**Background**
Press shops and machine works move dies, fixtures and heavy workpieces between stations where no rails can be laid. A builder of made-to-order handling equipment needs a low, battery-driven heavy load transfer cart for hard floors. Its first customers are waiting, so ready supply and quick repair count. About 60 carts a year are expected.

**Goals**
- Carry 5,000 kg, with the load's centre of mass at mid-length and up to 70 mm to either side of the middle line.
- Take pallets with two lengthwise runners, 520 mm apart from middle to middle and up to 120 mm wide.
- Travel at 18 m/min or more, with 3 kW of drive power, and run 2.8 hours on a charge at two thirds of that power.
- Turn round, laden, where two 4 m aisles cross, led by one walking operator without a cord.
- Stand level at a station: any corner of the laden cart can be raised 40 mm by hand and stays there without power.
- Keep every wheel bearing when one of them meets a 15 mm dip.
- Stop before it strikes a person in its path, stop when touched, and have an emergency stop within reach at each corner.

**Constraints**
- At most 2,600 mm long and 1,250 mm wide over everything; loading height at most 650 mm.
- At least 40 mm clear of the floor when driving.
- No wheel may press on the floor with more than 28 kN.
- Own mass at most 1,700 kg; lifted empty by crane.
- Charged from the halls' 48 V chargers. The battery must be changed with a hoist while a load stands on the deck.
- Dry halls with dust and some oil, 5 to 40 °C.
- Middle price range: cost matters, but standstill costs the user more.
- The maker cuts, folds, machines, welds and paints metal, and buys from foundries, moulders, electronics assemblers and catalogue suppliers.

## Design

**What the floor and the load demand**

I allow 1,500 kg for the cart. Laden, it weighs 6,500 × 9.81 = 63.8 kN. Four cases size it: the worst wheel load, a laden turn on the spot, a dip under one wheel, and standing on two diagonal supports.

**Keeping every wheel down and under 28 kN**

1. *Two drive wheels and two casters.* One central drive wheel would carry about half the weight, 32 kN, which is over the limit. The drive axle lies 512 mm behind the middle, the caster swivels 690 mm ahead of it. With 100 mm of trail, the casters touch the floor at 590 or 790 mm. The second case is worse for the drive wheels: 63.8 × 790/1,302/2 = 19.4 kN each. A load 70 mm off centre adds 49 × 70/700 = 4.9 kN, the battery's offset 0.7 kN, and the rocker's springs, at full swing, 2 × 33 N/mm × 260² × 0.061/700 = 0.4 kN. The 25.4 kN total suits a 250 × 120 press-on polyurethane tyre rated at 3,000 kg.

2. *The casters hang on a rocker.* With four rigid wheels, a dip under one caster would leave 25.1 kN on the other, and 19.4 + 25.1 × 240/700 + 4.9 = 32.9 kN on the drive wheel diagonally opposite. Instead, a welded S355 box beam swings 3.5 degrees each way on a lengthwise 40 mm pin. That is 480 × sin 3.5° = 29.3 mm between trailing casters. When both swing inward, they stand only 280 mm apart: 2 degrees would give 9.8 mm there, too little for the 15 mm dip, and 3.5 degrees give 17.1 mm. Two soft polyurethane springs damp it, and their pegs end the swing. The pin's bronze bushes also resist the trail's moment: 29.6/2 + 29.6 × 100/130 = 37.6 kN on one, or about 24 MPa.

**Turning inside a 4 m crossing**

3. *Steering by wheel speed.* A steered axle at this wheelbase with 40 degrees of lock would sweep a circle about 5 m across. Running the drive wheels in opposite directions turns the cart about its drive axle; its outermost point then sweeps a radius of 1.71 m. Crowned twin-wheel casters roll round instead of scrubbing.

4. *Motors and gears.* Two 1.5 kW, 48 V brushless brake motors drive 58:1 hollow-shaft gearboxes. Speed is 1,500/58 × π × 0.25 = 20.3 m/min. Rated wheel torque is 9.55 × 58 × 0.85 = 471 Nm, a pull of 7.5 kN for both; rolling at an assumed 2% needs 1.3 kN. Swinging the laden casters is harder: I estimate 3.8 kNm about the axle. At the 800 Nm current limit the wheels give 800/0.125 × 0.7 = 4.5 kNm. The gearbox is rated at 820 Nm; the 14 Nm brake, helped by gear losses, loads it with 14 × 58/0.85 = 955 Nm, so it needs a weaker one.

5. *Drive module.* Each wheel runs between two 20 mm cheeks, so its shaft isn't overhung. Under 25.4 kN the 55 mm seat sees 1.33 kNm, or 94 MPa with its keyway deducted. A sideways skid at friction 0.7 adds 25.4 × 0.7 × 0.125/2 = 1.1 kNm and brings it to about 172 MPa, against a yield of 650 MPa for quenched and tempered 42CrMo4; fatigue at the keyway is still to be calculated. Self-aligning 22210 roller bearings allow each cheek to be bored singly before welding. The inner bearing locates the shaft; the outer floats 4 mm each way. A 230 mm torque arm with a rubber bush holds the gearbox.

**Standing level without power**

6. *Four hand-cranked screw jacks.* Hydraulic cylinders could bear the load, but need a pump and lock valves. Self-locking screws stay put. Jacks are cranked one at a time, so two may carry everything: 31.9 kN each against a rating of 50 kN. The ideal crank torque is 31.9 kN × 7 mm/(2π × 6) = 5.9 Nm; at roughly a quarter efficiency, 24 Nm. The 100 mm stroke leaves 50 mm of lift after the foot lands. Each foot tilts 5 degrees on a ball, and a switch prevents driving with a jack down.

**A shallow frame under the runners**

7. *Beams directly below the pallet.* Two 140 × 20 strips take the runners. Under them lie two 140 × 100 × 8 tubes, joined by cross beams, outriggers, a rim of 100 mm channel and an 8 mm deck. A 5 t point load at mid-length, 70 mm off centre, with the cart on its jacks at 1,952 mm centres, gives the nearer tube 23.9 × 330/520 = 15.2 kNm. Over 106 cm³ that is about 143 MPa in S235, which yields at 235 MPa. Own weight, weld fatigue and the twist on two diagonal jacks must be worked out before release. The rim opens outward, so the stop buttons sit inside the cart's outline.

   For the crane, four M20 × 45 swivel eyes are screwed through the deck into 50 mm blocks, which are welded to the deck's underside and the rim. Shackles in lugs on the rim would lean on the deck's edge. If only two eyes bear the heaviest cart allowed, at 45 degrees, each takes 1,700/2/cos 45° = 1,202 kg; they are rated at 2,000 kg in any direction. They come with the cart and are taken out before loading, and plastic plugs then close the threads.

**Battery, controls and people nearby**

8. *A battery that leaves sideways.* A lift-off deck would require unloading first. Four 12 V, 180 Ah blocks stand in a tray on locking slides. Drawn out 630 mm, the innermost block stands 75 mm outside the deck's edge.

9. *Control drawer and stops.* The controls sit in a drawer on the other side. Radio, optional pendant and five stop buttons act through a two-channel safety relay on contactor, brakes and motor enables. Laser sensors at both ends stop the cart first, set to 0.6 m; eight touch edges back them up.

**Making 60 a year**

- Plates and skins: laser cut, folded or rolled where needed. No press tool pays at this number.
- Beams and sills: sawn tube, each with a 6 mm vent hole for welding.
- Lifting blocks: sawn from square bar, drilled and tapped.
- Threaded holes in most frame plates: drilled after welding, so distortion doesn't move them.
- Shafts, housings, covers and jack feet: turned. Both seats of a bearing housing are cut in one chucking.
- Drive wheel cores: sand-cast iron with 3 degrees of draft, then turned, broached and ground.
- Power plate: aluminium, screwed flat to the steel floor, which carries the heat away.
- Bought: gear motors, bearings, tyres, casters, jacks, slides, battery, switches, sensors, relays, radio and lifting eyes.

**Cables**

- The battery's drive current runs in 25 mm² cable; a fuse rides on the tray, and the plug mates as the tray goes home.
- Only signals and the control supply reach the drawer, in one wrapped loop between two clips.
- A junction box at each end gathers stops, edges, sensors and jack switches.

**Assembly and service**

1. Weld the frame upside down on the deck, drill and paint it.
2. Fit lifting plugs, junction boxes, beacons, sensors, stop buttons and jacks.
3. Build both drive modules and the rocker on the bench; bolt them up from below.
4. Fit inlets, cable tray, power plate and drawer, then plug in the loom and the end wiring.
5. Screw in the empty battery tray, draw it out and load it by hoist.
6. Hang the corners, skirts and end panels.

Isolator, charging socket and the control and charging fuses lie behind the front hatch, the brake releases behind the rear one.

**Check against the brief**

- 5,000 kg: within the ratings of tyres (25.4 of 29.4 kN), casters (both swung to one side, 27.2 × 340/480 = 19.3 of 26.5 kN) and jacks (31.9 of 50 kN); frame and rocker are to be load tested.
- Wheel load at 70 mm offset: met at steady speed, 25.4 kN; a hard stop in reverse adds 2 × 955 Nm/0.125 m × 0.57/1.302/2 = 3.3 kN even with the centre of mass at deck height: missed. The motors at their current limit push nearly as hard, 2 × 800 Nm/0.125 m = 12.8 kN. Weaker brakes and, for straight runs, gentler controller ramps must be sized for the tallest load and tested. With the battery drawn out on the load's side, the 25.4 kN rises by 2.55 × 630/700 = 2.3 kN to 27.7 kN, too near the limit to call before the cart is weighed; a label on the battery door therefore has the jacks put down first.
- Runners: met, 140 mm strips at 520 mm for 120 mm runners.
- Speed and power: met, 20.3 m/min against 18, and 3 kW.
- 2.8 hours: likely missed, to be tested. It takes (48 + 1.9) A × 2.8 h = 140 Ah, 78% of the nominal capacity, and lead-acid blocks give less at this rate, about 75%. Blocks of 140/0.75 = 187 Ah plus a reserve for ageing and for 5 °C must be fitted, which may add mass; whether they fit the tray is to be checked.
- Turning: the space is met, 3.42 m of 4 m, and so is cordless control, by radio; the torque is to be tested.
- Corner lift: met, 50 mm for the 40 mm asked; crank effort to be tested.
- 15 mm dip: met under a drive wheel or a whole caster, with 29.3 mm while the casters trail and 280 × sin 3.5° = 17.1 mm when both swing inward; missed where a narrow dip catches only one of a caster's twin wheels. To ask the buyer: may one twin wheel hang over a narrow dip?
- Stopping before a person: missed at the sides in turns; at the ends not shown, as the laser switches and the logic board's gates have no safety rating. Rated ones must take their place and be tested. Stopping on touch: missed between the eight 190 mm edges and, above about 14 m/min, on them; below that, to be tested on them. Emergency stops at the corners: met, on both sides 186 mm from each end.
- Size: met, 2,316 × 1,116 mm, loading height 570 mm (limits 2,600 × 1,250 and 650 mm).
- Floor clearance: 43 mm under a hanging, fully tilted jack foot before the tyres flatten; laden, to be tested. If under 40 mm remain, the jack screws must be shortened.
- Own mass: 1,500 kg estimated, to be weighed. Crane lifting: four swivel eyes clear of the deck's edge, 1,202 kg on each of two against a rating of 2,000 kg; the welded blocks are to be tested.
- 48 V charging: open until the buyer names the chargers' plug, current and charging curve; the cart's sealed lead-acid blocks take 30 A, fused at 40 A. Battery change under load: met, 75 mm clear of the deck, where the load doesn't overhang the deck on the battery's side; the buyer must say how far loads do.
- Dust, oil and temperature: to be tested.
- Price: not costed; due before release.
- Ready supply and quick repair: not shown; suppliers' delivery times must be obtained and the exchange of a drive module timed.

Trade-offs I accept, save where I name a change:

- A full-speed stop takes an estimated 50 to 65 mm, but a touch edge gives 36 mm. The edges alone protect only up to about 14 m/min, and the sides have no distance sensors. Edges must run all round: at the ends with more give than the longest stop with the weaker brakes, at the sides no deeper than now, or they would hang over the battery blocks on the hoist. The sides also need sensors for turns. On the spot, the front end moves 1.71/0.35 = 4.9 times as fast as the wheels, so a safety-rated speed monitor must hold these to 14/4.9 = 2.9 m/min; in rolling turns too, it must keep the front end within 14 m/min. Both limits must drop further if the weaker brakes need more than the side edges' 36 mm.
- With the load 70 mm off centre, the lighter drive wheel may carry only 17.1 - 4.9 - 0.7 = 11.5 kN. Full turning torque then needs friction of 6.4/11.5 = 0.56, which an oily floor may not give. Turns must then begin on the roll, to ease the casters round; to be tested.
- With the load about 240 mm off centre, the deck leans onto a rocker peg.

**Not yet fit to roll among people**

The model that follows still has the eight short edges, the unrated laser switches and gates, the 14 Nm brakes and the 180 Ah blocks, and no side sensors. The lifting eyes, the label on the battery door and the turning limits aren't in it yet. Edges, sensors and their gates, battery, brakes, controller ramps, the turning limits that depend on the brakes, the frame and shaft calculations and the costing hold up its release; rolling turns are to be settled on the first cart.

design.py (build123d, millimetres) builds the pieces and their assembly, and ends with product, the parts list, where each made piece names the folder of its shop programs. Its other words: bodies: what moves as one, the first standing still; joins: how the copies of a body hold; joints: a tree, each at 0 in the pose drawn; stops: copies that meet at the end of a range; couples: gears, screws, belts and cables; rolls: how it runs on the floor; order: each copy with the way it comes from, and how far; show: about six seconds of the product at work; along: threaded on before the wire is fixed; carries: the load of its use; yearly: how many are made in a year; spec: the ratings, loads, sizes and flows of such a product; drives: what moves each axis; tools: tool points with their payload; harnesses: wires and cables with their ends, holds and runs, cut to length. Part 1 of 5:

FILE: design.py
"""Battery trackless transfer cart, 5 t: two driven wheels, two twin-wheel casters on a sprung rocker, four levelling jacks."""
import math
from collections import namedtuple

from build123d import *


SIDES = ENDS = (-1, 1)  # near and far side; rear and front end
CUT = Mode.SUBTRACT
CLEAR = {3: 3.4, 4: 4.5, 5: 5.5, 6: 6.6, 8: 9, 10: 11, 12: 13.5, 16: 17.5, 20: 22}  # ISO 273 medium
PITCH = {3: 0.5, 4: 0.7, 5: 0.8, 6: 1, 8: 1.25, 10: 1.5, 12: 1.75, 16: 2, 20: 2.5}  # ISO 261 coarse
LOCK_WASHER = (17, 25.4, 3.4)  # DIN 25201 wedge-locking pair for M16
CENTRE_DEPTH = 4  # of the centre holes in long shafts
Slide = namedtuple("Slide", "length stroke high thick web screw inner_screws outer_screws")  # it draws out in two equal stages


def corners(x, y):
    return [(a * x, b * y) for a in (-1, 1) for b in (-1, 1)]


def pair(x, y=0):
    return [(-x, y), (x, y)]


def circle_of(d, count, start=0):
    turns = [math.radians(start + 360 * k / count) for k in range(count)]
    return [(d / 2 * math.cos(a), d / 2 * math.sin(a)) for a in turns]


def stepped(z, steps, lead=1, bore=False):
    """(diameter, z) along a stepped shaft or bore, from steps of (diameter, length); each proud edge has a lead-in."""
    way, points = -1 if bore else 1, []
    for k, (d, length) in enumerate(steps):
        drops = [way * (d - steps[n][0]) / 2 if 0 <= n < len(steps) else lead for n in (k - 1, k + 1)]
        a, b = (min(lead, max(drop, 0)) for drop in drops)
        points += [(d - 2 * way * a, z), (d, z + a)] if a else [(d, z)]
        z += length
        points += [(d, z - b), (d - 2 * way * b, z)] if b else [(d, z)]
    return points


# Body
LENGTH, WIDTH, HEIGHT = 2200, 1000, 550
END_X, SIDE_Y = LENGTH / 2, WIDTH / 2
DECK_T, OVERHANG = 8, 5
STRIP_W, STRIP_T, STRIP_Y = 140, 20, 260
SKIN, SKIRT_LOW, SKIRT_TOP = 3, 70, 540
CORNER_R, CORNER_LEG, SEAM = 60, 95, 1
SEAM_X, SEAM_Y = END_X - CORNER_LEG, SIDE_Y - CORNER_LEG
INNER_X, INNER_Y = END_X - SKIN, SIDE_Y - SKIN
SCREW_TOP, SCREW_LOW = 496, 102
PANEL_EDGE, CORNER_EDGE = 15, 20  # from a seam to the screws on its two sides
SIDE_SCREWS, END_SCREWS = (-478, 63, 552), (-137, 137)
SILL_SCREW_XS, SILL_SCREW_Z = {-1: (110,), 1: (-360, 465)}, 105  # the far ones stand beside the battery door
STOP_X, STOP_Z, STOP_HOLE = 914, 488, 80
CRANK_X, CRANK_Z, CRANK_HOLE = 920, 262, 82
ARCH_W, ARCH_TOP = 156, 206
WINDOW_X, WINDOW_Z, WINDOW_W, WINDOW_H, WINDOW_R = 85, 309, 602, 230, 8
EDGE_L, EDGE_H, EDGE_D, EDGE_BASE, EDGE_CAP = 190, 38, 58, 22, 4
SIDE_EDGE_X, SIDE_EDGE_Z, END_EDGE_Y, END_EDGE_Z = 905, 417, 272, 457
EDGE_STUD, EDGE_LEAD, EDGE_LEAD_HOLE = 56, 78, 17
SENSOR_Y, SENSOR_Z, SENSOR_SLOT = 205, 373, (36, 88)
HATCH_W, HATCH_H, HATCH_Z, HATCH_GAP = 270, 274, 288, 2
HATCH_TOP = HATCH_Z + HATCH_H / 2
NOTCH_W, NOTCH_H = 96, 84
HINGE_OUT, HINGE_ZS, HINGE_L, KNUCKLE_D = 1.5, (212, 362), 60, 6
HINGE_X, HINGE_Y = END_X + HINGE_OUT, (HATCH_W - HATCH_GAP) / 2
HATCH_SWING, STAY_R, STAY_W, STAY_T, STAY_Z, STAY_PEG_L = 150, 50, 20, 6, 156, 16  # a quadrant stay keeps the open hatch off the sensor
HATCH_STOP, STOP_LAP = (30, 200), 10
LOCK_Y, LOCK_Z, LOCK_W, LOCK_H = -99, 290, 24, 96
LOCK_FLATS, LOCK_TURN, CAM_PLAY = 14, 90, 0.5
DOOR_XS, DOOR_TOP, DOOR_HINGE_ZS, DOOR_SWING = (-340, 444), 450, (160, 380), 173  # battery door; it opens until it lies on a touch edge
DOOR_HINGE_X, DOOR_LOCK_X = DOOR_XS[0] + HATCH_GAP / 2, DOOR_XS[1] - HATCH_W / 2 - LOCK_Y

# Frame
BEAM_H = 100
FRAME_TOP = HEIGHT - DECK_T
FRAME_LOW = FRAME_TOP - BEAM_H
FRAME_MID = FRAME_TOP - BEAM_H / 2
CHANNEL_W, CHANNEL_T = 50, 7  # the rolled section's root radii are left off
WEB_X, WEB_Y = INNER_X - CHANNEL_W, INNER_Y - CHANNEL_W
SIDE_CHANNEL_L, END_CHANNEL_L = LENGTH - 2 * CORNER_R, WIDTH - 2 * CORNER_R
CHANNEL_GAP = BEAM_H - 2 * CHANNEL_T
INSERT_H = 80  # the tabs enter the narrowest channel
LIFT_BOSS, LIFT_THREAD, LIFT_PLUG_L = 50, 20, 25  # square blocks under the deck take swivel eyes for the crane
LIFT_AT = [(x, s * (WEB_Y - LIFT_BOSS / 2)) for s in SIDES for x in (-754, 688)]
LONG_BEAM, CROSS_BEAM = (140, BEAM_H, 8, 12), (60, BEAM_H, 8, 12)  # tubes: width, height, wall, radius
FLOOR_HANGER, SILL = (40, 30, 4, 6), (40, 20, 3, 4.5)
BAY_Y, VENT_D = STRIP_Y - LONG_BEAM[0] / 2, 6
OUTRIGGER_L = WEB_Y - BAY_Y - LONG_BEAM[0]
TAB_T, TAB_W, CORNER_TAB_W, POST_W, SILL_TAB_H = 10, 30, 64, 40, 44
RAIL_Z, RAIL_W, RAIL_T, RAIL_PLAY = 115, 40, 8, 0.5  # ties the four posts of each end together
POST_LOW = SKIRT_LOW + 5
SILL_Y, SILL_ENDS, CROSS_SILL_XS = INNER_Y - TAB_T - SILL[0] / 2, (-375, 485), (-305, 40, 420)
FLOOR_T, FLOOR_XS, FLOOR_Y = 8, (SILL_ENDS[0], 440), 480
FLOOR_LOW = SKIRT_LOW + SILL[1]
FLOOR_TOP = FLOOR_LOW + FLOOR_T
BULKHEAD_X, BULKHEAD_T, BULKHEAD_LOW = 985, 5, {-1: 330, 1: 105}
BEACON_X, BEACON_Z, BEACON_LEAD_Z, BEACON_SCREWS = 1045, FRAME_LOW - BULKHEAD_T, 416, pair(42)
BEACON_PLATE = (110, BULKHEAD_X + BULKHEAD_T - BEACON_X, 35)  # width, inner and outer edge
BUSHING_HOLE, BUSHING_Y = 22, 128
JUNCTION_Z, JUNCTION_H, PORT_PITCH, PORTS, JUNCTION_SCREWS = 368, 34, 24, 15, pair(120, -26)
CORNER_PORTS = {"jack": 3, "stop": 4, "edge": 5, "end edge": 6, "sensor": 7}  # counted to each side from the trunk's socket
BEACON_PORT, BRAKE_PORT, PENDANT_PORT, FEED_PORT = 1, 2, -1, 2  # the brakes only at the rear, pendant and 48 V feed only at the front
SENSOR_X, SENSOR_BRACKET, SENSOR_SCREWS = 1068, (40, 46), [(0, -28), (0, 28)]  # bracket: width, drop below the sensor's middle
STOP_PLATE, STOP_PLATE_T, STOP_SCREWS, STOP_BORE = 66, 2, [(24, -24), (-24, 24)], 32
ISOLATOR_AT, CHARGE_AT, PENDANT_AT, CONTROL_FUSE_AT = (55, 255), (-60, 200), (-60, 290), (115, 310)  # behind the front hatch
CHARGE_FUSE_AT, CHARGE_FUSE_THREAD, CHARGE_FUSE_D, CHARGE_FUSE_DEPTH = (-108, 265), 30, 26, 60  # beside them
INLET_HOLE, INLET_SCREWS = 58, [(-29, 29), (29, -29)]
AERIAL_D, AERIAL_H, AERIAL_STUD, AERIAL_HOLE = 76, 22, 12, 8.2  # outside the rear panel, which is its ground plane
ROD_D, TIE_BAR_X = 10, 850  # rods that the cables are tied to
TIE_BAR_L = 2 * WEB_Y + 50
LOOM_BAR_XS, LOOM_BAR_Y = (-440, 610), -120
CABLE_TRAY_W, CABLE_TRAY_T, LANE_Y, TRAY_TIES = 100, 3, 26, (500, 610, 720, 830)  # power and signals each have a lane
CABLE_TRAY_FLOOR, CABLE_TRAY_END = [(390, -35), (390, 35)], pair(35, 24)  # its screws
CABLE_TRAY_RISE, CABLE_TRAY_SPAN = 135, (440, 860)  # it bridges the casters' swing
CABLE_TRAY_PATH = [(x, z + CABLE_TRAY_T / 2) for x, z in (
    (375, 0), (CABLE_TRAY_SPAN[0], 0), *((x, CABLE_TRAY_RISE) for x in CABLE_TRAY_SPAN), (CABLE_TRAY_SPAN[1], 0),
    (BULKHEAD_X - CABLE_TRAY_T / 2, 0), (BULKHEAD_X - CABLE_TRAY_T / 2, 35))]
BOW_Y, BOW_Z, BOW_W, BOW_T, TIE_HOLE_Y = 170, 370, 40, 3, 12
BOW_PATH = [(-BOW_Y, FRAME_LOW - BOW_Z), (-BOW_Y, BOW_T / 2), (BOW_Y, BOW_T / 2), (BOW_Y, FRAME_LOW - BOW_Z)]
BOW_TIES = {"near": -115, "trunk": -75, "far": -35}
FLOOR_TIES = {  # ties through pairs of holes in the floor: x, y and the cable's heading
    "near": [(-170, -152, 0), (-262, -152, 0), (-360, -152, 0)],
    "far": [(-20, -122, 0), (-135, -122, 0), (-240, -122, 0), (-340, -122, 0)],
    "power": [(330, -150, 90)],
    "command": [(-347, -260, 90), (-347, -380, 90), (-150, -425, 0), (0, -425, 0), (130, -425, 0)],
}

# Wheels
WHEEL_D, RIM_D = 250, 210
AXLE_Z = WHEEL_D / 2
WHEEL_W, RIM_BORE, HUB_D, WHEEL_WEB, CORE_DRAFT, CORE_FILLET, TREAD_R = 120, 174, 108, 24, 3, 8, 5
BAND_BORE, BAND_PRESS = 200, 0.1  # cylindrical seat of a press-on tyre
CORE_D = BAND_BORE + BAND_PRESS

# Drive modules: Y sizes run outward from the cart's middle
DRIVE_X, DRIVE_Y = -512, 350
PAD_L, PAD_W, PLATE_T = 260, 280, 20
TONGUE_W, TONGUE_L = 100, 95  # of the cradle top, for the torque arm's lug
PAD_BOLTS, PAD_DOWELS, DOWEL_D = corners(100, 115), [(-55, -115), (55, 115)], 12
CRADLE_Z = FRAME_LOW - 2 * PLATE_T
CHEEK_GAP, CHEEK_W, CHEEK_R, RIB_X, RIB_H, RIB_T = 130, 230, 72, 75, 130, 10
CHEEK_OUT = CHEEK_GAP / 2 + PLATE_T
HOUSING_D, HOUSING_L, SPIGOT_L, BOLT_CIRCLE, COVER_T = 126, 35, 14, 108, 15
HOUSING_SCREWS, COVER_SCREWS, NIPPLE_AT = circle_of(BOLT_CIRCLE, 6, 30), circle_of(BOLT_CIRCLE, 2), (0, -22)
SEAL_COVER_TURN, NIPPLE_THREAD = 60, 8  # the inner cover's screws stand aside of the housing's grease hole
SEAL_COVER_TAPS = circle_of(BOLT_CIRCLE, 2, SEAL_COVER_TURN)
COUNTERBORE, COUNTERBORE_DEPTH, COVER_THREAD = 14, 8.5, 16
WHEEL_BEARING, SEAL, BEARING_IN = (50, 90, 23), (60, 75, 8), 8  # 22210 and DIN 3760 seal: bore, outside, width
GREASE_Z = BEARING_IN + WHEEL_BEARING[2] / 2  # over the groove in the bearing's outer ring
BEARING_FLOAT, FLOATING_IN = 4, 5  # the inner bearing locates the shaft; the outer one floats each way by what plates and welds stray
FLOATING_L = FLOATING_IN + WHEEL_BEARING[2] + 2 * BEARING_FLOAT + 2
HOUSING_OUTSIDE, FLOATING_OUTSIDE = (stepped(-SPIGOT_L, [(89.96, SPIGOT_L), (HOUSING_D, length)]) for length in (HOUSING_L, FLOATING_L))
HOUSING_INSIDE, FLOATING_INSIDE = (stepped(-SPIGOT_L, [(64, 8), (SEAL[1], SPIGOT_L - 8 + shoulder), (WHEEL_BEARING[1], length - shoulder)], 0.5, True)
                                   for length, shoulder in ((HOUSING_L, BEARING_IN), (FLOATING_L, FLOATING_IN)))  # H7 seats
HUB_COVER_OUTSIDE = stepped(-2, [(89.9, 2), (HOUSING_D, COVER_T)], 0.8)
HUB_COVER_INSIDE = [(70, -2), (70, 10), (0, 10)]  # room for the locknut
SEAL_COVER_OUTSIDE = stepped(-4, [(89.9, 4), (HOUSING_D, COVER_T)], 0.8)
SEAL_COVER_INSIDE = stepped(-4, [(SEAL[1], 14), (64, 5)], 0.5, True)
SHAFT_Y, SHAFT_THREAD, SHAFT_TAP = 45, (45, 1.5), (16, 32)  # inner end; KM9 thread; end thread and depth
SHAFT_STEPS = [(39.97, 158), (50.01, 54), (60, 25), (70, 8), (54.97, 118), (50.01, 57), (42.6, 3), (SHAFT_THREAD[0], 10)]  # journals 50 k6
SHAFT_OUTSIDE = stepped(0, SHAFT_STEPS)
SLEEVE_L, SLEEVE_FLANGE = 34, (66, 5)  # the flange bears on the wheel's hub outside its chamfer: diameter, length
SLEEVE_OUTSIDE, SLEEVE_INSIDE = stepped(0, [SLEEVE_FLANGE, (SEAL[0], SLEEVE_L - SLEEVE_FLANGE[1])]), stepped(0, [(50.1, SLEEVE_L)], 0.5, True)
GEARBOX_Y, GEARBOX_W, HOLLOW_L, GEAR_RATIO = 120, 148, 160, 58
GEAR_KEY, WHEEL_KEY = (12, 8, 100, 15), (16, 10, 110, 21.5)  # DIN 6885 A: width, height, length, radius of the keyway's floor
KEYWAYS = [(GEAR_KEY, GEARBOX_Y - SHAFT_Y), (WHEEL_KEY, DRIVE_Y - SHAFT_Y)]
HUB_KEYWAY = WHEEL_KEY[3] + WHEEL_KEY[1] + 0.3
DRIVE_CORE_INSIDE = stepped(-WHEEL_W / 2, [(55, WHEEL_W)], 1, True)
END_WASHER_D, END_WASHER_T = 58, PLATE_T  # it spans the hollow shaft, and clamps the locating bearing through it
ARM_L, ARM_T, ARM_R, ARM_EYE_R, ARM_HOLE, ARM_SCREWS = 230, 12, 76, 40, 70, circle_of(120, 4, 45)
ARM_BUSH, BUSH_PRESS = (20, 50, 70), 0.08
ARM_LUG, ARM_LUG_L, ARM_LUG_SCREWS = (50, 75, 8), 80, pair(27, 30)  # angle bar; lug and cheek hold the bush's bolt at both ends
ARM_LUG_T, ARM_LUG_DROP, ARM_WASHER = ARM_LUG[2], CRADLE_Z - AXLE_Z - ARM_L, (21, 37, 3)
ARM_Y = GEARBOX_Y + GEARBOX_W / 2
BUSH_Y = ARM_Y + (ARM_T - ARM_BUSH[2]) / 2
ARM_SPACER_L = DRIVE_Y - CHEEK_OUT - BUSH_Y - ARM_BUSH[2]
ARM_SPACER_OUTSIDE, ARM_SPACER_INSIDE = stepped(0, [(40, ARM_SPACER_L)]), [(21, 0), (21, ARM_SPACER_L)]
MOTOR_BACK, MOTOR_RISE, MOTOR_L, BRAKE_L, ENCODER_L = 162, 35, 230, 45, 25
MOTOR_X, MOTOR_Z = DRIVE_X - MOTOR_BACK, AXLE_Z + MOTOR_RISE
FLANGE_D, FLANGE_T, FLANGE_SPIGOT, MOTOR_SHAFT, MOTOR_SCREWS = 200, 12, 130, 24, circle_of(165, 4, 45)  # IEC 90 B5
MOTOR_KW, MOTOR_RPM, GEAR_EFFICIENCY, PEAK_TORQUE = 1.5, 1500, 0.85, 800  # the controller's current limit sets the peak
WHEEL_TORQUE = round(9550 * MOTOR_KW / MOTOR_RPM * GEAR_RATIO * GEAR_EFFICIENCY)

# Casters and rocker
CASTER_X, CASTER_Y, TRAIL = 690, 240, 100
CASTER_H, HEAD_L, HEAD_W, HEAD_T, HEAD_BOLTS = 305, 255, 200, 15, corners(105, 80)  # EN 12533 top plate
TYRE_W, TYRE_GAP, TYRE_CROWN, CASTER_AXLE_D = 60, 10, 3, 35  # crowned twin wheels roll round instead of scrubbing
CROWN_D, CROWN_Z, RACE_D, RACE_Z, KING_D, LEG_Y, LEG_T, LEG_R = 190, 256, 170, 280, 50, 68, 15, 45
CASTER_SEAL_Z = RACE_Z - 1.5  # its lip presses on the fork's crown
ROCKER_Z, ROCKER_SWING, ROCKER_T, ROCKER_WEB_X, ROCKER_WAIST = 368, 3.5, 15, 55, (160, 220)
ROCKER_L = 2 * CASTER_Y + HEAD_W
BOSS_D, BOSS_L, BOSS_BORE, PIVOT_D = 70, 170, 48, 40
ROCKER_SHOULDER, ROCKER_TOP_YS = 6, (BOSS_D / 2, 324)  # two plates close the beam against twisting, and carry the springs
ROCKER_WEB = [(ROCKER_L / 2, CASTER_H + ROCKER_T - ROCKER_Z), (ROCKER_L / 2, 0), *((y, ROCKER_SHOULDER) for y in (ROCKER_TOP_YS[1], 230)), (100, 45)]
BOSS_OUTSIDE, BOSS_INSIDE = stepped(0, [(BOSS_D, BOSS_L)]), stepped(0, [(BOSS_BORE, BOSS_L)], 1, True)
BUSH_OUTSIDE, BUSH_INSIDE = stepped(-40, [(BOSS_BORE + BUSH_PRESS, 40), (62, 4.5)], 0.8), stepped(-40, [(PIVOT_D + BUSH_PRESS, 44.5)], 0.8, True)
HANGER_X, HANGER_T, HANGER_W, HANGER_H, HANGER_BOLT_Y = 110, 40, 150, 90, 52  # bored blocks, lined up by the pin and then bolted
HANGER_OUT, HANGER_RISE = HANGER_X + HANGER_T / 2, FRAME_LOW - PLATE_T - ROCKER_Z
ROCKER_PAD, HANGER_BOLTS = (260, 170), corners(HANGER_X, HANGER_BOLT_Y)
PIN_L, PIN_FLAT = 2 * HANGER_OUT + 18, 12
PIN_OUTSIDE = stepped(0, [(PIVOT_D - 0.08, PIN_L)], 2)
PIN_NIPPLE, GREASE_D, GREASE_DEPTH = 10, 8.5, 95  # the pin leads grease into the chamber between the bushes
KEEPER, KEEPER_SCREWS = (80, 28, 8), pair(25, -26)  # DIN 15058 axle holder
SPRING_PEG_D, SPRING_PEG_TAIL, ROCKER_STOP_W = 20, 10, 110  # the tail stands out under the plate, for its weld
# Two soft springs damp the rocker. Its whole swing takes 0.3 kNm, a fifth of what the empty cart's casters give, so all wheels keep bearing
SPRING_D, SPRING_FREE, SPRING_PRELOAD, SPRING_RATE = 55, 64, 16, 33  # the rate in N/mm
SPRING = (SPRING_PEG_D - 0.6, SPRING_D, SPRING_FREE - SPRING_PRELOAD + 0.4)  # bore, outside and length as it is fitted
ROCKER_STOP_Z = ROCKER_Z + ROCKER_SHOULDER + SPRING_FREE - SPRING_PRELOAD
SPRING_PEG_TOP = ((ROCKER_STOP_Z - ROCKER_Z - (STRIP_Y + SPRING_PEG_D / 2) * math.sin(math.radians(ROCKER_SWING)))
                  / math.cos(math.radians(ROCKER_SWING)))  # the springs' pegs end the swing
CROSS_XS = (DRIVE_X - 100, DRIVE_X + 100, WINDOW_X, CASTER_X - HANGER_X, CASTER_X + HANGER_X)

# Levelling jacks, size SWL 5: one diagonal pair bears the laden cart
WORM_OFFSET, JACK_Y, JACK_BASE, JACK_FLANGE_T, JACK_STROKE, JACK_LEAD, JACK_RATIO = 56, 372, 62, 18, 100, 7, 6
JACK_X = CRANK_X + WORM_OFFSET
JACK_FLANGE, JACK_BOLT, JACK_BOLT_XS, JACK_BOLT_Y = (212, 155), 16, (-110, 58), 57
JACK_BOLTS = [(x, s * JACK_BOLT_Y) for x in JACK_BOLT_XS for s in SIDES]
JACK_DOWN = {-1: 0, 1: 25}
JACK_PLATE_XS, JACK_PLATE_Y, JACK_PLATE_HOLE = (JACK_BOLT_XS[0] - 28, JACK_BOLT_XS[1] + 28), 100, 70
JACK_CHEEK_W, JACK_CHEEK_T, JACK_CHEEK_Y = 160, 10, 80
JACK_CHEEK_LOW = CRANK_Z + JACK_BASE + PLATE_T
SPINDLE_D, GUIDE_D, GUIDE_END = 40, 70, -152  # a guide tube takes the side loads just above the raised foot
GUIDE_BUSH = (SPINDLE_D + 0.1, 50, 50)  # bore, outside, length
GROUND_CLEARANCE, FOOT_D, FOOT_T = 50, 140, 40
BALL_D, BALL_SUNK, BALL_NECK, BALL_SHOULDER, FOOT_TILT = 36, 11, 26, 24, 5  # the foot tilts on the spindle's ball end
BALL_Z = GROUND_CLEARANCE + FOOT_T - BALL_SUNK - CRANK_Z
GREASE_POCKET, POCKET_DEPTH = 16, 31  # under the ball
FOOT_OUTSIDE = stepped(0, [(FOOT_D, FOOT_T)], 2)
BALL_SEAT = [(BALL_D + 2, 0), (BALL_D, 1), (BALL_D, BALL_SUNK), (GREASE_POCKET, BALL_SUNK + math.sqrt(BALL_D ** 2 - GREASE_POCKET ** 2) / 2)]
FOOT_KEEPER_D, FOOT_KEEPER_T, FOOT_KEEPER_SLOT, FOOT_SCREWS = 94, 8, BALL_NECK + 4, circle_of(68, 3, 60)  # it hangs the foot on the ball
STUB_D, STUB_L, SQUARE, SQUARE_L, WORM_SHAFT, STUB_BORE_L, STUB_PIN, STUB_PIN_AT = 30, 58, 17, 30, 20, 20, 5, 10
STUB_OUTSIDE = stepped(0, [(STUB_D, STUB_L - SQUARE_L), (22.5, SQUARE_L)])

# Battery
BLOCK, BATTERY_X, BATTERY_Y, BLOCKS = (560, 125, 316), -7, 200, 4  # front-terminal 12 V blocks, whose sizes stray by 2
BLOCK_YS = [BATTERY_Y + (k - (BLOCKS - 1) / 2) * BLOCK[1] for k in range(BLOCKS)]
TRAY_T, TRAY_L, TRAY_W, TRAY_WALLS, TRAY_LOW, MAT_T = 4, 580, 576, (100, 200), FLOOR_TOP + 4, 3
TRAY_Z, TRAY_X = TRAY_LOW + TRAY_T, (TRAY_L - TRAY_T) / 2
TRAY_FRONT, BATTERY_Z = BATTERY_X + TRAY_L / 2, TRAY_Z + MAT_T
TRAY_PATH = [(-TRAY_X, TRAY_WALLS[0]), (-TRAY_X, TRAY_T / 2), (TRAY_X, TRAY_T / 2), (TRAY_X, TRAY_WALLS[1])]
GRIP, GRIP_SLOT, GRIP_SLOTS = (320, 160), (120, 36), pair(75, 120)
HOLD_ANGLE, HOLD_L, HOLD_X = (40, 25, 4), 504, TRAY_L / 2 - TRAY_T  # two angles press the blocks onto the mat
FOAM_W, FOAM_T, FOAM_SQUEEZED = 30, 8, 5  # their pads take up the blocks' heights
HOLD_TOP = MAT_T + BLOCK[2] + FOAM_SQUEEZED + HOLD_ANGLE[2]
STRAP_T, STRAP_W, STRAP_INSIDE, STRAP_BLOCK = 3, 40, 512, (22, 10)
STRAP_X, STRAP_Y, STRAP_SCREW_Y = HOLD_X - HOLD_ANGLE[0] + FOAM_W / 2, (STRAP_INSIDE + STRAP_T) / 2, (TRAY_W - STRAP_BLOCK[0]) / 2
STRAP_HALF = [(STRAP_Y, HOLD_TOP + STRAP_T / 2), *((y, STRAP_BLOCK[1] + STRAP_T / 2) for y in (STRAP_Y, TRAY_W / 2))]
STRAP_PATH = [(-y, z) for y, z in STRAP_HALF[::-1]] + STRAP_HALF
RUNNER_SCREWS = (60, 210, 360, 510)  # two heavy slides bring the whole tray out from under the deck
RUNNER, RUNNER_Y, RUNNER_Z = Slide(600, 630, 80, 26, 8.5, 6, RUNNER_SCREWS, RUNNER_SCREWS), 465, 165
RUNNER_MID = (RUNNER_SCREWS[0] + RUNNER_SCREWS[-1]) / 2
BATTERY_RAIL, BATTERY_RAIL_L, BATTERY_RAIL_TAPS = (80, 40, 8), 520, [(25, y) for y in (-230, 0, 230)]
BATTERY_RAIL_X, BATTERY_RAIL_Y = TRAY_L / 2 + RUNNER.thick, RUNNER_Y - RUNNER_MID
POLE_Y, POLE_H, POLE_D, POLE_L, CABLE_LUG_T = 32, 280, 22, 8, 3
POLE_X, POLE_Z = BATTERY_X + BLOCK[0] / 2 + POLE_L, BATTERY_Z + POLE_H
MAIN_FUSE_AT, MAIN_FUSE_SCREWS, MAIN_FUSE_STUD, MAIN_FUSE_H = (350, 245), pair(58), 31, 26  # on the tray's front wall
WALL_TIE_YS, WALL_TIE_Z = (50, 150), 276
PLUG_AT, PLUG_GAP, PLUG_BODY, PLUG_BACK, PLUG_SCREWS = Vector(390, 170, 235), 36, (48, 28), 20, pair(31)  # it mates as the tray goes home
PLUG_PLATE_W, PLUG_PLATE_H, PLUG_PLATE_T = 78, 46, 6

# Power plate: it lies flat on the floor, which carries its heat away. Its own sizes run from its middle
POWER_AT, POWER_PLATE, POWER_SCREWS = (WINDOW_X, -300), (520, 144, 8), [(x, y) for x in (-190, -90, 60, 190) for y in (-62, 62)]
GUARD_POSTS, GUARD_RISE, GUARD_T = [(x, y) for x in (-252, 252) for y in (-62, 62)] + [(80, -62), (80, 62)], 85, 3
EAR_T, BUS_Z, BUS_W, BUS_T = 4, 52, 15, 3
CONTROLLER_XS, CONTROLLER, CONTROLLER_SCREWS = (-168, -12), (126, 90, 42), corners(69, 35)
BUS_POLES, PHASE_POLES, PHASE_Z = [(-50, -17), (-50, 8)], [(x, 33) for x in (-10, 15, 40)], 66
COMMAND_SOCKET, HALL_SOCKET = Vector(15, -55, 22), Vector(15, 55, 22)
POWER_UNITS = {"Contactor": (105, BUS_POLES[0][1]), "Minus post": (180, BUS_POLES[1][1])}
TWIN_POLE = 15  # half the pitch of the two terminals on contactor and minus post
UNIT_SCREWS = {"Contactor": [(0, -35), (0, 35)], "Minus post": [(0, -19), (0, 19)], "Receiver": pair(61), "Converter": pair(71)}
PLUS_BAR_XS, MINUS_BAR_XS = ([x + pole[0] for x in CONTROLLER_XS] + [unit[0] - TWIN_POLE] for pole, unit in zip(BUS_POLES, POWER_UNITS.values()))

# Control box: its own sizes run from the middle of its lower front edge
BOX_W, BOX_H, BOX_T, BOX_STEP, BOX_SHOULDER = 560, 200, 1.5, 19, 170
BOX_D = 280
BOX_AT = Vector(WINDOW_X, -450, 207)
BOX_HALF = [(BOX_W / 2 - BOX_T / 2, BOX_T / 2), (BOX_W / 2 - BOX_T / 2, BOX_SHOULDER - BOX_T / 2),
            (BOX_W / 2 - BOX_STEP - BOX_T / 2, BOX_SHOULDER - BOX_T / 2), (BOX_W / 2 - BOX_STEP - BOX_T / 2, BOX_H)]
BOX_PATH = [(-x, z) for x, z in BOX_HALF[::-1]] + BOX_HALF
SHELL_D = BOX_D - 2 * BOX_T
LID_LIP, LID_D, LID_SCREW_Z = 14, BOX_D + 2 * BOX_T + 1, BOX_H - 9
WALL_H = BOX_H - 2
CLINCH = (4.2, 6.3, 1.5)  # self-clinching nut M3: hole, body, height
DEVICE_Z, DEVICE_PITCH, DEVICE_HOLE, METER_HOLE = 105, 61, 22.3, 52.3  # IEC 60947-5-1 holes
DEVICE_XS = [(k - 3.5) * DEVICE_PITCH - 4 for k in range(8)]  # meter, buzzer, lamp, three selectors, stop, key
HANDLE_SCREWS = pair(46, 40)
SLIDE, SLIDE_Z = Slide(350, 350, 53, 19, 6.5, 5, (40, 145, 250), (35, 150, 265)), 30
BRACKET_T, BRACKET_L, BRACKET_FOOT, BRACKET_SCREWS = 4, 260, 50, [(32, -100), (32, 100)]
BRACKET_X, BRACKET_Y, BRACKET_RISE = BOX_W / 2 + SLIDE.thick, BOX_AT.Y + SLIDE.outer_screws[1], BOX_AT.Z + SLIDE_Z - FLOOR_TOP
BRACKET_PATH = [(BRACKET_T / 2, BRACKET_RISE + 28), (BRACKET_T / 2, BRACKET_T / 2), (BRACKET_FOOT, BRACKET_T / 2)]
MOUNT_W, MOUNT_YS, MOUNT_T, MOUNT_LOW = 516, (42, 242), 6, 8
MOUNT_TOP = MOUNT_LOW + MOUNT_T
MOUNT_SCREWS, STANDOFF_HOLE = [(x, y) for x in (-250, 250) for y in (52, 232)], {3: 4.2, 5: 7.1}
BOARD_AT, BOARD_SIZE, BOARD_T, BOARD_Z = (-123, 120), (240, 120), 1.6, MOUNT_LOW + 14
BOARD_HOLES = [(x, y) for x in (-115, -40, 40, 115) for y in (-55, 55)]
BOARD_PLUGS = {  # J1 onward: place and nets; A0 to A5 and B0 to B5 are the two stop chains
    "panel": ((-80, -44), ["+24F", "GND", "BUZZER", "A0", "A1", "B0", "B1", "A2", "A3", "B2", "B3", "RADIO", "START", "CREEP"]),
    "receiver": ((-30, -44), ["RADIO", "GND", "A2", "A3", "B2", "B3", "START", "BUS_A", "BUS_B"]),
    "edge relay": ((12, -44), ["+24F", "GND", "EDGE1", "EDGE1_RET", "EDGE2", "EDGE2_RET", "A1", "A2", "B1", "B2"]),
    "safety relay": ((62, -44), ["+24F", "GND", "A0", "A5", "B0", "B5", "MIRROR", "+24D", "SAFE", "+24D", "BRAKE_FEED", "+24D", "ENABLE"]),
    "supply": ((100, -44), ["+24V", "GND"]),
    "near command": ((-95, 44), ["ENABLE", "FWD_OK", "REV_OK", "SPEED1", "READY1", "TACHO1", "GND"]),
    "far command": ((-63, 44), ["ENABLE", "FWD_OK", "REV_OK", "SPEED2", "READY2", "TACHO2", "GND"]),
    "front trunk": ((-16, 44), ["+24F", "GND", "A3", "A4", "B3", "B4", "EDGE2", "EDGE2_RET", "CLEAR3", "CLEAR4", "UP3", "UP4", "BEACON", "PENDANT"]),
    "rear trunk": ((46, 44), ["+24F", "GND", "A4", "A5", "B4", "B5", "EDGE1", "EDGE1_RET", "CLEAR1", "CLEAR2", "UP1", "UP2", "BEACON", "BRAKE",
                              "BRAKE_FEED"]),
    "contactor": ((94, 44), ["SAFE", "COIL", "START", "MIRROR"]),
}
BOX_UNITS = {"Converter": (165, 85), "Receiver": (170, 165)}
DIN_AT, DIN_RAIL, DIN_SCREWS = (44, 150), (86, 35, 7.5, 1), pair(30)  # EN 60715 top-hat rail: length, width, height, wall
RELAY, RELAY_XS, RELAY_ROW_Y = (35, 90, 65), {"Edge relay": -19, "Safety relay": 19}, 28
LACING_W, LACING_T, LACING_YS, LACING_X, LACING_RISE, LACING_PITCH = 12, 3, (100, 210), 250, 120, 20  # perforated bars for the wires
LACING_POSTS = [post for y in LACING_YS for post in pair(LACING_X, y)]
TRUNK_SOCKETS, COAX_SOCKET = {"drive": (235, 65), "rear": (235, 110), "front": (235, 155)}, (200, 35)  # only signals reach the drawer
M12_HOLE, M12_H, M23_HOLE, M23_H, SOCKET_TAIL = 16.2, 14, 20.2, 16, 14
LOOM_D, LOOM_Y, LOOM_Z, LOOM_XS = 20, -112, BOX_AT.Z + TRUNK_SOCKETS["rear"][1], (-270, 170)  # the drawer's loom hangs between two clips
CLIP_W, CLIP_T, CLIP_FOOT, CLIP_REACH, LOOM_TAB_W, LOOM_TAB_T = 15, 2, 1.6, 20, 40, 6
CLIP_RISE = LOOM_D / 2 + CLIP_T

# Radio transmitter
TRANSMITTER_AT, TRANSMITTER_W = (824, 71, HEIGHT), 210
TRANSMITTER_SIDE = [(2, 22), (93, 22), (93, 85), (70, 85), (2, 32)]
STRAP_LUG_XS, STRAP_LUG_ZS, STRAP_LUG_OUT = (72, 95), (64, 78), 12
BACK_RIM_XS, BACK_RIM_YS, BACK_RIM_ZS = (88, 93), (35, 90), (80, 89)  # it guards the toggles, and is notched behind the stop button
GRIP_RIB_XS, GRIP_RIB_Z, SOLE_BEVEL = (22, 41, 60), 36, 15
START_AT, RADIO_KEY_AT = (10, -20, 47), (5, 20, 43)
HOOP_SIDE, HOOP_D = [(88, 85), (86, 115), (26, 140), (-22, 118), (-42, 92)], 5


def block(xs, ys, zs, mode=Mode.ADD):
    """A box between the given limits."""
    with Locations((sum(xs) / 2, sum(ys) / 2, sum(zs) / 2)):
        Box(*(abs(b - a) for a, b in (xs, ys, zs)), mode=mode)


def boss(d, z0, z1, at=((0, 0),), mode=Mode.ADD):
    """Upright cylinders from z0 to z1."""
    with Locations(*[(x, y, (z0 + z1) / 2) for x, y in at]):
        Cylinder(d / 2, abs(z1 - z0), mode=mode)


def rod(d, a, b, mode=Mode.ADD):
    """A cylinder from point a to point b."""
    a, b = Vector(a), Vector(b)
    with Locations(Plane((a + b) / 2, z_dir=b - a)):
        Cylinder(d / 2, (b - a).length, mode=mode)


def holes(d, at):
    """Round holes in the open sketch."""
    with Locations(*at):
        Circle(d / 2, mode=CUT)


def hexagon(flats, z=0, at=(0, 0)):
    with BuildSketch(Plane.XY.offset(z)) as sketch:
        with Locations(at):
            RegularPolygon(flats / 2, 6, major_radius=False)
    return sketch.sketch


def half_section(outside, inside=None):
    """The half section of a turned piece, from its (diameter, z) lists."""
    inside = inside or [(0, outside[0][1]), (0, outside[-1][1])]
    with BuildSketch(Plane.XZ) as sketch:
        Polygon(*[(d / 2, z) for d, z in outside + inside[::-1]], align=None)
    return sketch.sketch


def centre_hole(outside):
    """The inside of a solid turned piece that keeps a 60 degree centre in its upper end."""
    top = outside[-1][1]
    return [(0, outside[0][1]), (0, top - CENTRE_DEPTH), (2 * CENTRE_DEPTH * math.tan(math.radians(30)), top)]


def folded_section(path, t, r, plane=Plane.XZ):
    """The section of a sheet folded square along a middle line, with inside radius r."""
    points = [Vector(p) for p in path]
    lefts = [Vector(-(b - a).Y, (b - a).X).normalized() * t / 2 for a, b in zip(points, points[1:])]
    shifts = [lefts[0], *(a + b for a, b in zip(lefts, lefts[1:])), lefts[-1]]
    with BuildSketch(plane) as sketch:
        Polygon(*[p - s for p, s in zip(points, shifts)], *[p + s for p, s in zip(points, shifts)][::-1], align=None)
        for k in range(1, len(points) - 1):
            inward = shifts[k] * math.copysign(1, lefts[k - 1].cross(lefts[k]).Z)
            fillet(sketch.vertices().sort_by_distance(points[k] + inward)[0], r)
            fillet(sketch.vertices().sort_by_distance(points[k] - inward)[0], r + t)
    return sketch.sketch


def eye_plate(r, left, right):
    """A round end of radius r about the origin, with tangents up to two corners."""
    touch = [math.atan2(y, x) + way * math.acos(r / math.hypot(x, y)) for way, (x, y) in ((1, left), (-1, right))]
    a, b = [(r * math.cos(t), r * math.sin(t)) for t in touch]
    with BuildSketch() as sketch:
        with BuildLine():
            Polyline(b, right, left, a)
            ThreePointArc(a, (0, -r), b)
        make_face()
    return sketch.sketch


def turned(outside, inside=None):
    with BuildPart() as piece:
        revolve(half_section(outside, inside), Axis.Z)
    return piece.part


# Frame weldment

def make_deck():
    with BuildPart() as deck:
        with BuildSketch():
            RectangleRounded(LENGTH + 2 * OVERHANG, WIDTH + 2 * OVERHANG, 5)
            holes(CLEAR[LIFT_THREAD], LIFT_AT)
        extrude(amount=DECK_T)
    return deck.part


def make_deck_strip():
    with BuildPart() as strip:
        with BuildSketch():
            Rectangle(STRIP_W, STRIP_T)
        extrude(amount=END_X, both=True)
    return strip.part


def channel(length, web_holes):
    """A channel along X with its back on z = 0, and (diameter, places) of the holes in its web."""
    with BuildPart() as beam:
        with BuildSketch(Plane.YZ):
            Rectangle(BEAM_H, CHANNEL_W, align=(Align.CENTER, Align.MIN))
            with Locations((0, CHANNEL_T)):
                Rectangle(CHANNEL_GAP, CHANNEL_W, align=(Align.CENTER, Align.MIN), mode=CUT)
        extrude(amount=length / 2, both=True)
        for d, at in web_holes:
            boss(d, 0, CHANNEL_T, at, CUT)
    return beam.part


CHANNEL_BUSHINGS = pair(BUSHING_Y) + [(0, 0)]  # the middle one is for the aerial's lead
STOP_BORES = pair(STOP_X, STOP_Z - FRAME_MID)
STOP_TAPS = [(e * (STOP_X + x), STOP_Z - FRAME_MID + y) for e in ENDS for x, y in STOP_SCREWS]


def make_side_channel():
    return channel(SIDE_CHANNEL_L, [(STOP_BORE, STOP_BORES), (5, STOP_TAPS)])


def make_end_channel():
    return channel(END_CHANNEL_L, [(BUSHING_HOLE, CHANNEL_BUSHINGS)])


def tube(section, length):
    """A hollow section along Z, vented for welding."""
    w, h, wall, r = section
    with BuildPart() as beam:
        with BuildSketch():
            RectangleRounded(w, h, r)
            RectangleRounded(w - 2 * wall, h - 2 * wall, r - wall, mode=CUT)
        extrude(amount=length / 2, both=True)
        rod(VENT_D, (0, -h / 2, 0), (0, wall - h / 2, 0), CUT)
    return beam.part


TUBES = {"Long beam": (LONG_BEAM, 2 * WEB_X), "Cross beam": (CROSS_BEAM, 2 * BAY_Y), "Outrigger": (CROSS_BEAM, OUTRIGGER_L),
         "Floor hanger": (FLOOR_HANGER, FRAME_LOW - FLOOR_LOW), "Side sill": (SILL, SILL_ENDS[1] - SILL_ENDS[0]),
         "Cross sill": (SILL, 2 * SILL_Y - SILL[0])}


def make_long_beam():
    return tube(*TUBES["Long beam"])


def make_cross_beam():
    return tube(*TUBES["Cross beam"])


def make_outrigger():
    return tube(*TUBES["Outrigger"])


def make_floor_hanger():
    return tube(*TUBES["Floor hanger"])


def make_side_sill():
    return tube(*TUBES["Side sill"])


def make_cross_sill():
    return tube(*TUBES["Cross sill"])


def make_lifting_boss():
    return flat_plate(across(LIFT_BOSS), across(LIFT_BOSS), LIFT_BOSS, [(LIFT_THREAD, [(0, 0)])])


def flat_plate(xs, ys, t, hole_sets=(), r=0):
    """A rectangular plate between the given limits, with (diameter, places) of its holes."""
    with BuildPart() as plate:
        with BuildSketch() as outline:
            with Locations((sum(xs) / 2, sum(ys) / 2)):
                Rectangle(xs[1] - xs[0], ys[1] - ys[0])
            if r:
                fillet(outline.vertices(), r)
            for d, at in hole_sets:
                holes(d, at)
        extrude(amount=t)
    return plate.part


def across(size):
    return -size / 2, size / 2


TAB_YS = (-CHANNEL_GAP / 2, INSERT_H - CHANNEL_GAP / 2)  # the tabs stand on the lower flange
SKIRT_TAB_TAPS = [(0, SCREW_TOP - FRAME_MID)]
CORNER_TAB_TAPS = pair((PANEL_EDGE + CORNER_EDGE) / 2, SCREW_TOP - FRAME_MID)
POST_TAPS, SILL_TAB_TAPS = [(0, SCREW_LOW - POST_LOW)], [(0, SILL_SCREW_Z - POST_LOW)]


def make_skirt_tab():
    return flat_plate(across(TAB_W), TAB_YS, TAB_T, [(8, SKIRT_TAB_TAPS)])


def make_corner_tab():
    return flat_plate(across(CORNER_TAB_W), TAB_YS, TAB_T, [(8, CORNER_TAB_TAPS)])


def make_skirt_post():
    return flat_plate(across(POST_W), (0, FRAME_LOW - POST_LOW), TAB_T, [(8, POST_TAPS)])


def make_sill_tab():
    return flat_plate(across(TAB_W), (0, SILL_TAB_H), TAB_T, [(8, SILL_TAB_TAPS)])


def make_end_rail():
    x, y = INNER_X - RAIL_PLAY, INNER_Y - RAIL_PLAY
    start = SEAM_X - PANEL_EDGE - POST_W / 2
    with BuildPart() as rail:
        with BuildSketch():
            RectangleRounded(2 * x, 2 * y, CORNER_R - SKIN - RAIL_PLAY)
            RectangleRounded(2 * (x - RAIL_W), 2 * (y - RAIL_W), CORNER_R - RAIL_W, mode=CUT)
            split(bisect_by=Plane.YZ.offset(start))
            with Locations(*[(SEAM_X - PANEL_EDGE, s * INNER_Y) for s in SIDES]):
                Rectangle(POST_W + 2 * RAIL_PLAY, 2 * TAB_T, mode=CUT)
            with Locations(*[(INNER_X, s * (SEAM_Y - PANEL_EDGE)) for s in SIDES]):
                Rectangle(2 * TAB_T, POST_W + 2 * RAIL_PLAY, mode=CUT)
        extrude(amount=RAIL_T)
    return rail.part


def around(centre, points):
    return [(centre[0] + x, centre[1] + y) for x, y in points]


BRACKET_TAPS = [(WINDOW_X + e * (BRACKET_X + x), BRACKET_Y + y) for e in ENDS for x, y in BRACKET_SCREWS]
FLOOR_TAPS = BRACKET_TAPS + CABLE_TRAY_FLOOR + around(POWER_AT, POWER_SCREWS)
RAIL_SCREWS = [(BATTERY_X + e * (BATTERY_RAIL_X + x), BATTERY_RAIL_Y + y) for e in ENDS for x, y in BATTERY_RAIL_TAPS]
FLOOR_TIE_HOLES = [p for ties in FLOOR_TIES.values() for x, y, heading in ties for p in around((x, y), circle_of(2 * TIE_HOLE_Y, 2, heading + 90))]


def make_floor_plate():
    with BuildPart() as floor:
        add(flat_plate(FLOOR_XS, (-FLOOR_Y, FLOOR_Y), FLOOR_T, [(6, FLOOR_TAPS), (CLEAR[8], RAIL_SCREWS + FLOOR_TIE_HOLES)], 5))
        for s in SIDES:  # room for the rear hangers and their welds
            block((FLOOR_XS[0], FLOOR_XS[0] + FLOOR_HANGER[0] + 5), (s * (SILL_Y - SILL[0] / 2), s * FLOOR_Y), (0, FLOOR_T), CUT)
    return floor.part


def make_drive_pad():
    return flat_plate(across(PAD_L), across(PAD_W), PLATE_T, [(16, PAD_BOLTS), (DOWEL_D + 0.2, PAD_DOWELS)], 10)


def make_rocker_pad():
    return flat_plate(across(ROCKER_PAD[0]), across(ROCKER_PAD[1]), PLATE_T, [(16, HANGER_BOLTS)], 10)


def make_rocker_stop():
    return flat_plate(across(ROCKER_STOP_W), across(ROCKER_STOP_W), FRAME_LOW - ROCKER_STOP_Z, r=10)


def make_jack_plate():
    return flat_plate(JACK_PLATE_XS, (-JACK_PLATE_Y, JACK_PLATE_Y), PLATE_T, [(JACK_PLATE_HOLE, [(0, 0)]), (JACK_BOLT, JACK_BOLTS)], 8)


def make_jack_cheek():
    return flat_plate(across(JACK_CHEEK_W), (0, FRAME_LOW - JACK_CHEEK_LOW), JACK_CHEEK_T)


BULKHEAD_BUSHINGS = pair(BUSHING_Y, FRAME_MID) + [(0, BEACON_LEAD_Z)]
JUNCTION_TAPS = around((0, JUNCTION_Z), JUNCTION_SCREWS)
CABLE_TRAY_TAPS = around((0, FLOOR_TOP), CABLE_TRAY_END)
INLET_TAPS = around(ISOLATOR_AT, INLET_SCREWS) + around(CHARGE_AT, INLET_SCREWS)


def make_rear_bulkhead():
    openings = [(BUSHING_HOLE, BULKHEAD_BUSHINGS + [(0, FRAME_MID)]), (4, JUNCTION_TAPS)]
    return flat_plate((-BAY_Y, BAY_Y), (BULKHEAD_LOW[-1], FRAME_TOP), BULKHEAD_T, openings, 5)


def make_front_bulkhead():
    openings = [(BUSHING_HOLE, BULKHEAD_BUSHINGS), (4, JUNCTION_TAPS + INLET_TAPS), (5, CABLE_TRAY_TAPS),
                (INLET_HOLE, [ISOLATOR_AT, CHARGE_AT]), (M12_HOLE, [PENDANT_AT, CONTROL_FUSE_AT]), (CHARGE_FUSE_THREAD + 0.3, [CHARGE_FUSE_AT])]
    return flat_plate((-BAY_Y, BAY_Y), (BULKHEAD_LOW[1], FRAME_TOP), BULKHEAD_T, openings, 5)


def make_beacon_plate():
    return flat_plate(across(BEACON_PLATE[0]), BEACON_PLATE[1:], BULKHEAD_T, [(4, BEACON_SCREWS)])


def make_sensor_bracket():
    w, drop = SENSOR_BRACKET
    with BuildPart() as bracket:
        with BuildSketch():
            with Locations((0, -drop)):
                Rectangle(w, FRAME_LOW - SENSOR_Z + drop, align=(Align.CENTER, Align.MIN))
            Circle(BUSHING_HOLE / 2, mode=CUT)
            with Locations(*SENSOR_SCREWS):
                SlotOverall(9, CLEAR[4], mode=CUT)  # to centre the sensor in its slot
        extrude(amount=BULKHEAD_T)
    return bracket.part


def round_bar(d, zs):
    with BuildPart() as bar:
        boss(d, *zs)
    return bar.part


def make_tie_bar():
    return round_bar(ROD_D, across(TIE_BAR_L))


def make_loom_bar():
    return round_bar(ROD_D, LOOM_BAR_XS)


LOOM_POST_TAPS = [(0, LOOM_Z - CLIP_REACH)]

def make_loom_post():
    return flat_plate(across(LOOM_TAB_W), (FLOOR_TOP, LOOM_Z + CLIP_RISE), LOOM_TAB_T, [(6, LOOM_POST_TAPS)])


TIE_HOLES = [(x, s * LANE_Y + y) for x in TRAY_TIES for s in SIDES for y in (-TIE_HOLE_Y, TIE_HOLE_Y)]


def make_cable_tray():
    with BuildPart() as tray:
        extrude(folded_section(CABLE_TRAY_PATH, CABLE_TRAY_T, CABLE_TRAY_T), CABLE_TRAY_W / 2, both=True)
        boss(CLEAR[6], 0, CABLE_TRAY_T, CABLE_TRAY_FLOOR, CUT)
        boss(CLEAR[8], CABLE_TRAY_RISE, CABLE_TRAY_RISE + CABLE_TRAY_T, TIE_HOLES, CUT)
        for y, z in CABLE_TRAY_END:
            rod(CLEAR[5], (BULKHEAD_X - CABLE_TRAY_T, y, z), (BULKHEAD_X, y, z), CUT)
    return tray.part


BOW_HOLES = [(y + s * TIE_HOLE_Y, 0) for y in BOW_TIES.values() for s in SIDES]


def make_cable_bow():
    with BuildPart() as bow:
        extrude(folded_section(BOW_PATH, BOW_T, BOW_T), BOW_W / 2, both=True)
        boss(CLEAR[8], 0, BOW_T, BOW_HOLES, CUT)
    return bow.part


# Skirts, end panels and hatch: drawn as seen from outside, with y the height above the floor; in the corners y counts from mid-height

RIM_SCREWS = [(x, SCREW_TOP) for x in SIDE_SCREWS] + pair(SEAM_X - PANEL_EDGE, SCREW_TOP) + pair(SEAM_X - PANEL_EDGE, SCREW_LOW)
SKIRT_SCREWS = {s: RIM_SCREWS + [(x, SILL_SCREW_Z) for x in SILL_SCREW_XS[s]] for s in SIDES}
PANEL_SCREWS = [(y, SCREW_TOP) for y in END_SCREWS] + pair(SEAM_Y - PANEL_EDGE, SCREW_TOP) + pair(SEAM_Y - PANEL_EDGE, SCREW_LOW)


def panel_blank(seam, screws, edge_at, edge_z):
    """A panel between two seams, with the holes for its screws and its two touch edges."""
    with BuildSketch() as blank:
        with Locations((0, (SKIRT_LOW + SKIRT_TOP) / 2)):
            RectangleRounded(2 * seam - SEAM, SKIRT_TOP - SKIRT_LOW, 2)
        holes(CLEAR[8], screws)
        holes(CLEAR[5], pair(edge_at - EDGE_STUD, edge_z) + pair(edge_at + EDGE_STUD, edge_z))
        holes(EDGE_LEAD_HOLE, pair(edge_at - EDGE_LEAD, edge_z))
    return blank.sketch


def knuckle_gaps(x, zs):
    with Locations(*[(x, z) for z in zs]):
        Rectangle(KNUCKLE_D + 2, HINGE_L + 2, mode=CUT)


def skirt(s):
    with BuildPart() as panel:
        with BuildSketch():
            add(panel_blank(SEAM_X, [(-s * x, z) for x, z in SKIRT_SCREWS[s]], SIDE_EDGE_X, SIDE_EDGE_Z))
            holes(STOP_HOLE, pair(STOP_X, STOP_Z))
            holes(CRANK_HOLE, pair(CRANK_X, CRANK_Z))
            with Locations((-s * DRIVE_X, SKIRT_LOW)):
                SlotOverall(2 * (ARCH_TOP - SKIRT_LOW), ARCH_W, rotation=90, mode=CUT)
            if s < 0:
                with Locations((WINDOW_X, WINDOW_Z)):
                    RectangleRounded(WINDOW_W, WINDOW_H, WINDOW_R, mode=CUT)
            else:
                with Locations((-sum(DOOR_XS) / 2, SKIRT_LOW)):
                    RectangleRounded(DOOR_XS[1] - DOOR_XS[0], 2 * (DOOR_TOP - SKIRT_LOW), 3, mode=CUT)
                knuckle_gaps(-DOOR_HINGE_X, DOOR_HINGE_ZS)
        extrude(amount=SKIN)
    return panel.part


def make_near_skirt():
    return skirt(-1)


def make_far_skirt():
    return skirt(1)  # the near skirt mirrored, with the battery's opening


def lock_hole():
    with BuildSketch() as opening:  # its flats keep the lock from turning
        Circle(M12_HOLE / 2 + 0.1)
        Rectangle(LOCK_FLATS + 0.3, 2 * M12_HOLE, mode=Mode.INTERSECT)
    return opening.sketch


def make_battery_door():
    opening = lock_hole()
    with BuildPart() as door:
        with BuildSketch():
            with Locations((-sum(DOOR_XS) / 2, SKIRT_LOW)):
                RectangleRounded(DOOR_XS[1] - DOOR_XS[0] - 2 * HATCH_GAP, DOOR_TOP - SKIRT_LOW - HATCH_GAP, 2, align=(Align.CENTER, Align.MIN))
            knuckle_gaps(-DOOR_HINGE_X, DOOR_HINGE_ZS)
            with Locations((-DOOR_LOCK_X, LOCK_Z)):
                add(opening, mode=CUT)
        extrude(amount=SKIN)
    return door.part


def beacon_notch():
    with BuildSketch() as notch:
        with Locations((0, HATCH_TOP)):
            SlotOverall(2 * NOTCH_H, NOTCH_W, rotation=90)
            Rectangle(2 * NOTCH_W, 2 * NOTCH_H, align=(Align.CENTER, Align.MIN), mode=CUT)
    return notch.sketch


def end_panel(e):
    with BuildPart() as panel:
        with BuildSketch():
            add(panel_blank(SEAM_Y, PANEL_SCREWS, END_EDGE_Y, END_EDGE_Z))
            with Locations(*pair(SENSOR_Y, SENSOR_Z)):
                RectangleRounded(*SENSOR_SLOT, 2, mode=CUT)
            with Locations((0, HATCH_Z)):
                RectangleRounded(HATCH_W, HATCH_H, 3, mode=CUT)
            knuckle_gaps(HINGE_Y, HINGE_ZS)
            if e < 0:
                holes(AERIAL_HOLE, [(0, FRAME_MID)])
        extrude(amount=SKIN)
    return panel.part


def make_rear_panel():
    return end_panel(-1)  # like the front; its hatch leads to the brakes' release levers


def make_front_panel():
    return end_panel(1)


def make_hatch():
    opening = lock_hole()
    with BuildPart() as hatch:
        with BuildSketch():
            with Locations((0, HATCH_Z)):
                RectangleRounded(HATCH_W - 2 * HATCH_GAP, HATCH_H - 2 * HATCH_GAP, 2)
            add(beacon_notch(), mode=CUT)
            knuckle_gaps(HINGE_Y, HINGE_ZS)
            with Locations((LOCK_Y, LOCK_Z)):
                add(opening, mode=CUT)
        extrude(amount=SKIN)
    return hatch.part


STAY_SWEEP = HATCH_SWING + math.degrees(math.asin((HINGE_X - INNER_X + ROD_D / 2) / STAY_R))
STAY_PEG_AT = circle_of(2 * STAY_R, 1, -90 - STAY_SWEEP)


def make_hatch_stay():
    """An arc about the hinge's axis; the peg at its end meets the panel below the opening."""
    with BuildPart() as stay:
        with BuildSketch():
            with BuildLine(mode=Mode.PRIVATE):
                arc = CenterArc((0, 0), STAY_R, 270 - STAY_SWEEP, STAY_SWEEP)
            SlotArc(arc, STAY_W)
            split(bisect_by=Plane.YZ.offset(INNER_X - HINGE_X), keep=Keep.BOTTOM)
        extrude(amount=STAY_T)
    return stay.part


def make_stay_peg():
    return round_bar(ROD_D, (-STAY_PEG_L, 0))


def make_hatch_stop():
    return flat_plate(across(HATCH_STOP[0]), across(HATCH_STOP[1]), SKIN, r=3)


CORNER_REACH = CORNER_LEG - SEAM / 2
CORNER_PATH = [(-CORNER_REACH, SKIN / 2), (-SKIN / 2, SKIN / 2), (-SKIN / 2, CORNER_REACH)]
CORNER_SCREW = (CORNER_LEG - CORNER_EDGE, SCREW_TOP - (SKIRT_LOW + SKIRT_TOP) / 2)


def make_corner():
    reach, y = CORNER_SCREW
    with BuildPart() as corner:
        extrude(folded_section(CORNER_PATH, SKIN, CORNER_R - SKIN), (SKIRT_TOP - SKIRT_LOW) / 2, both=True)
        rod(CLEAR[8], (-reach, y, 0), (-reach, y, SKIN), CUT)
        rod(CLEAR[8], (0, y, reach), (-SKIN, y, reach), CUT)
    return corner.part


def make_stop_plate():
    return flat_plate(across(STOP_PLATE), across(STOP_PLATE), STOP_PLATE_T, [(DEVICE_HOLE, [(0, 0)]), (CLEAR[5], STOP_SCREWS)], 4)


# Drive modules

TONGUE_TAPS = around((0, DRIVE_Y - BUSH_Y), ARM_LUG_SCREWS)
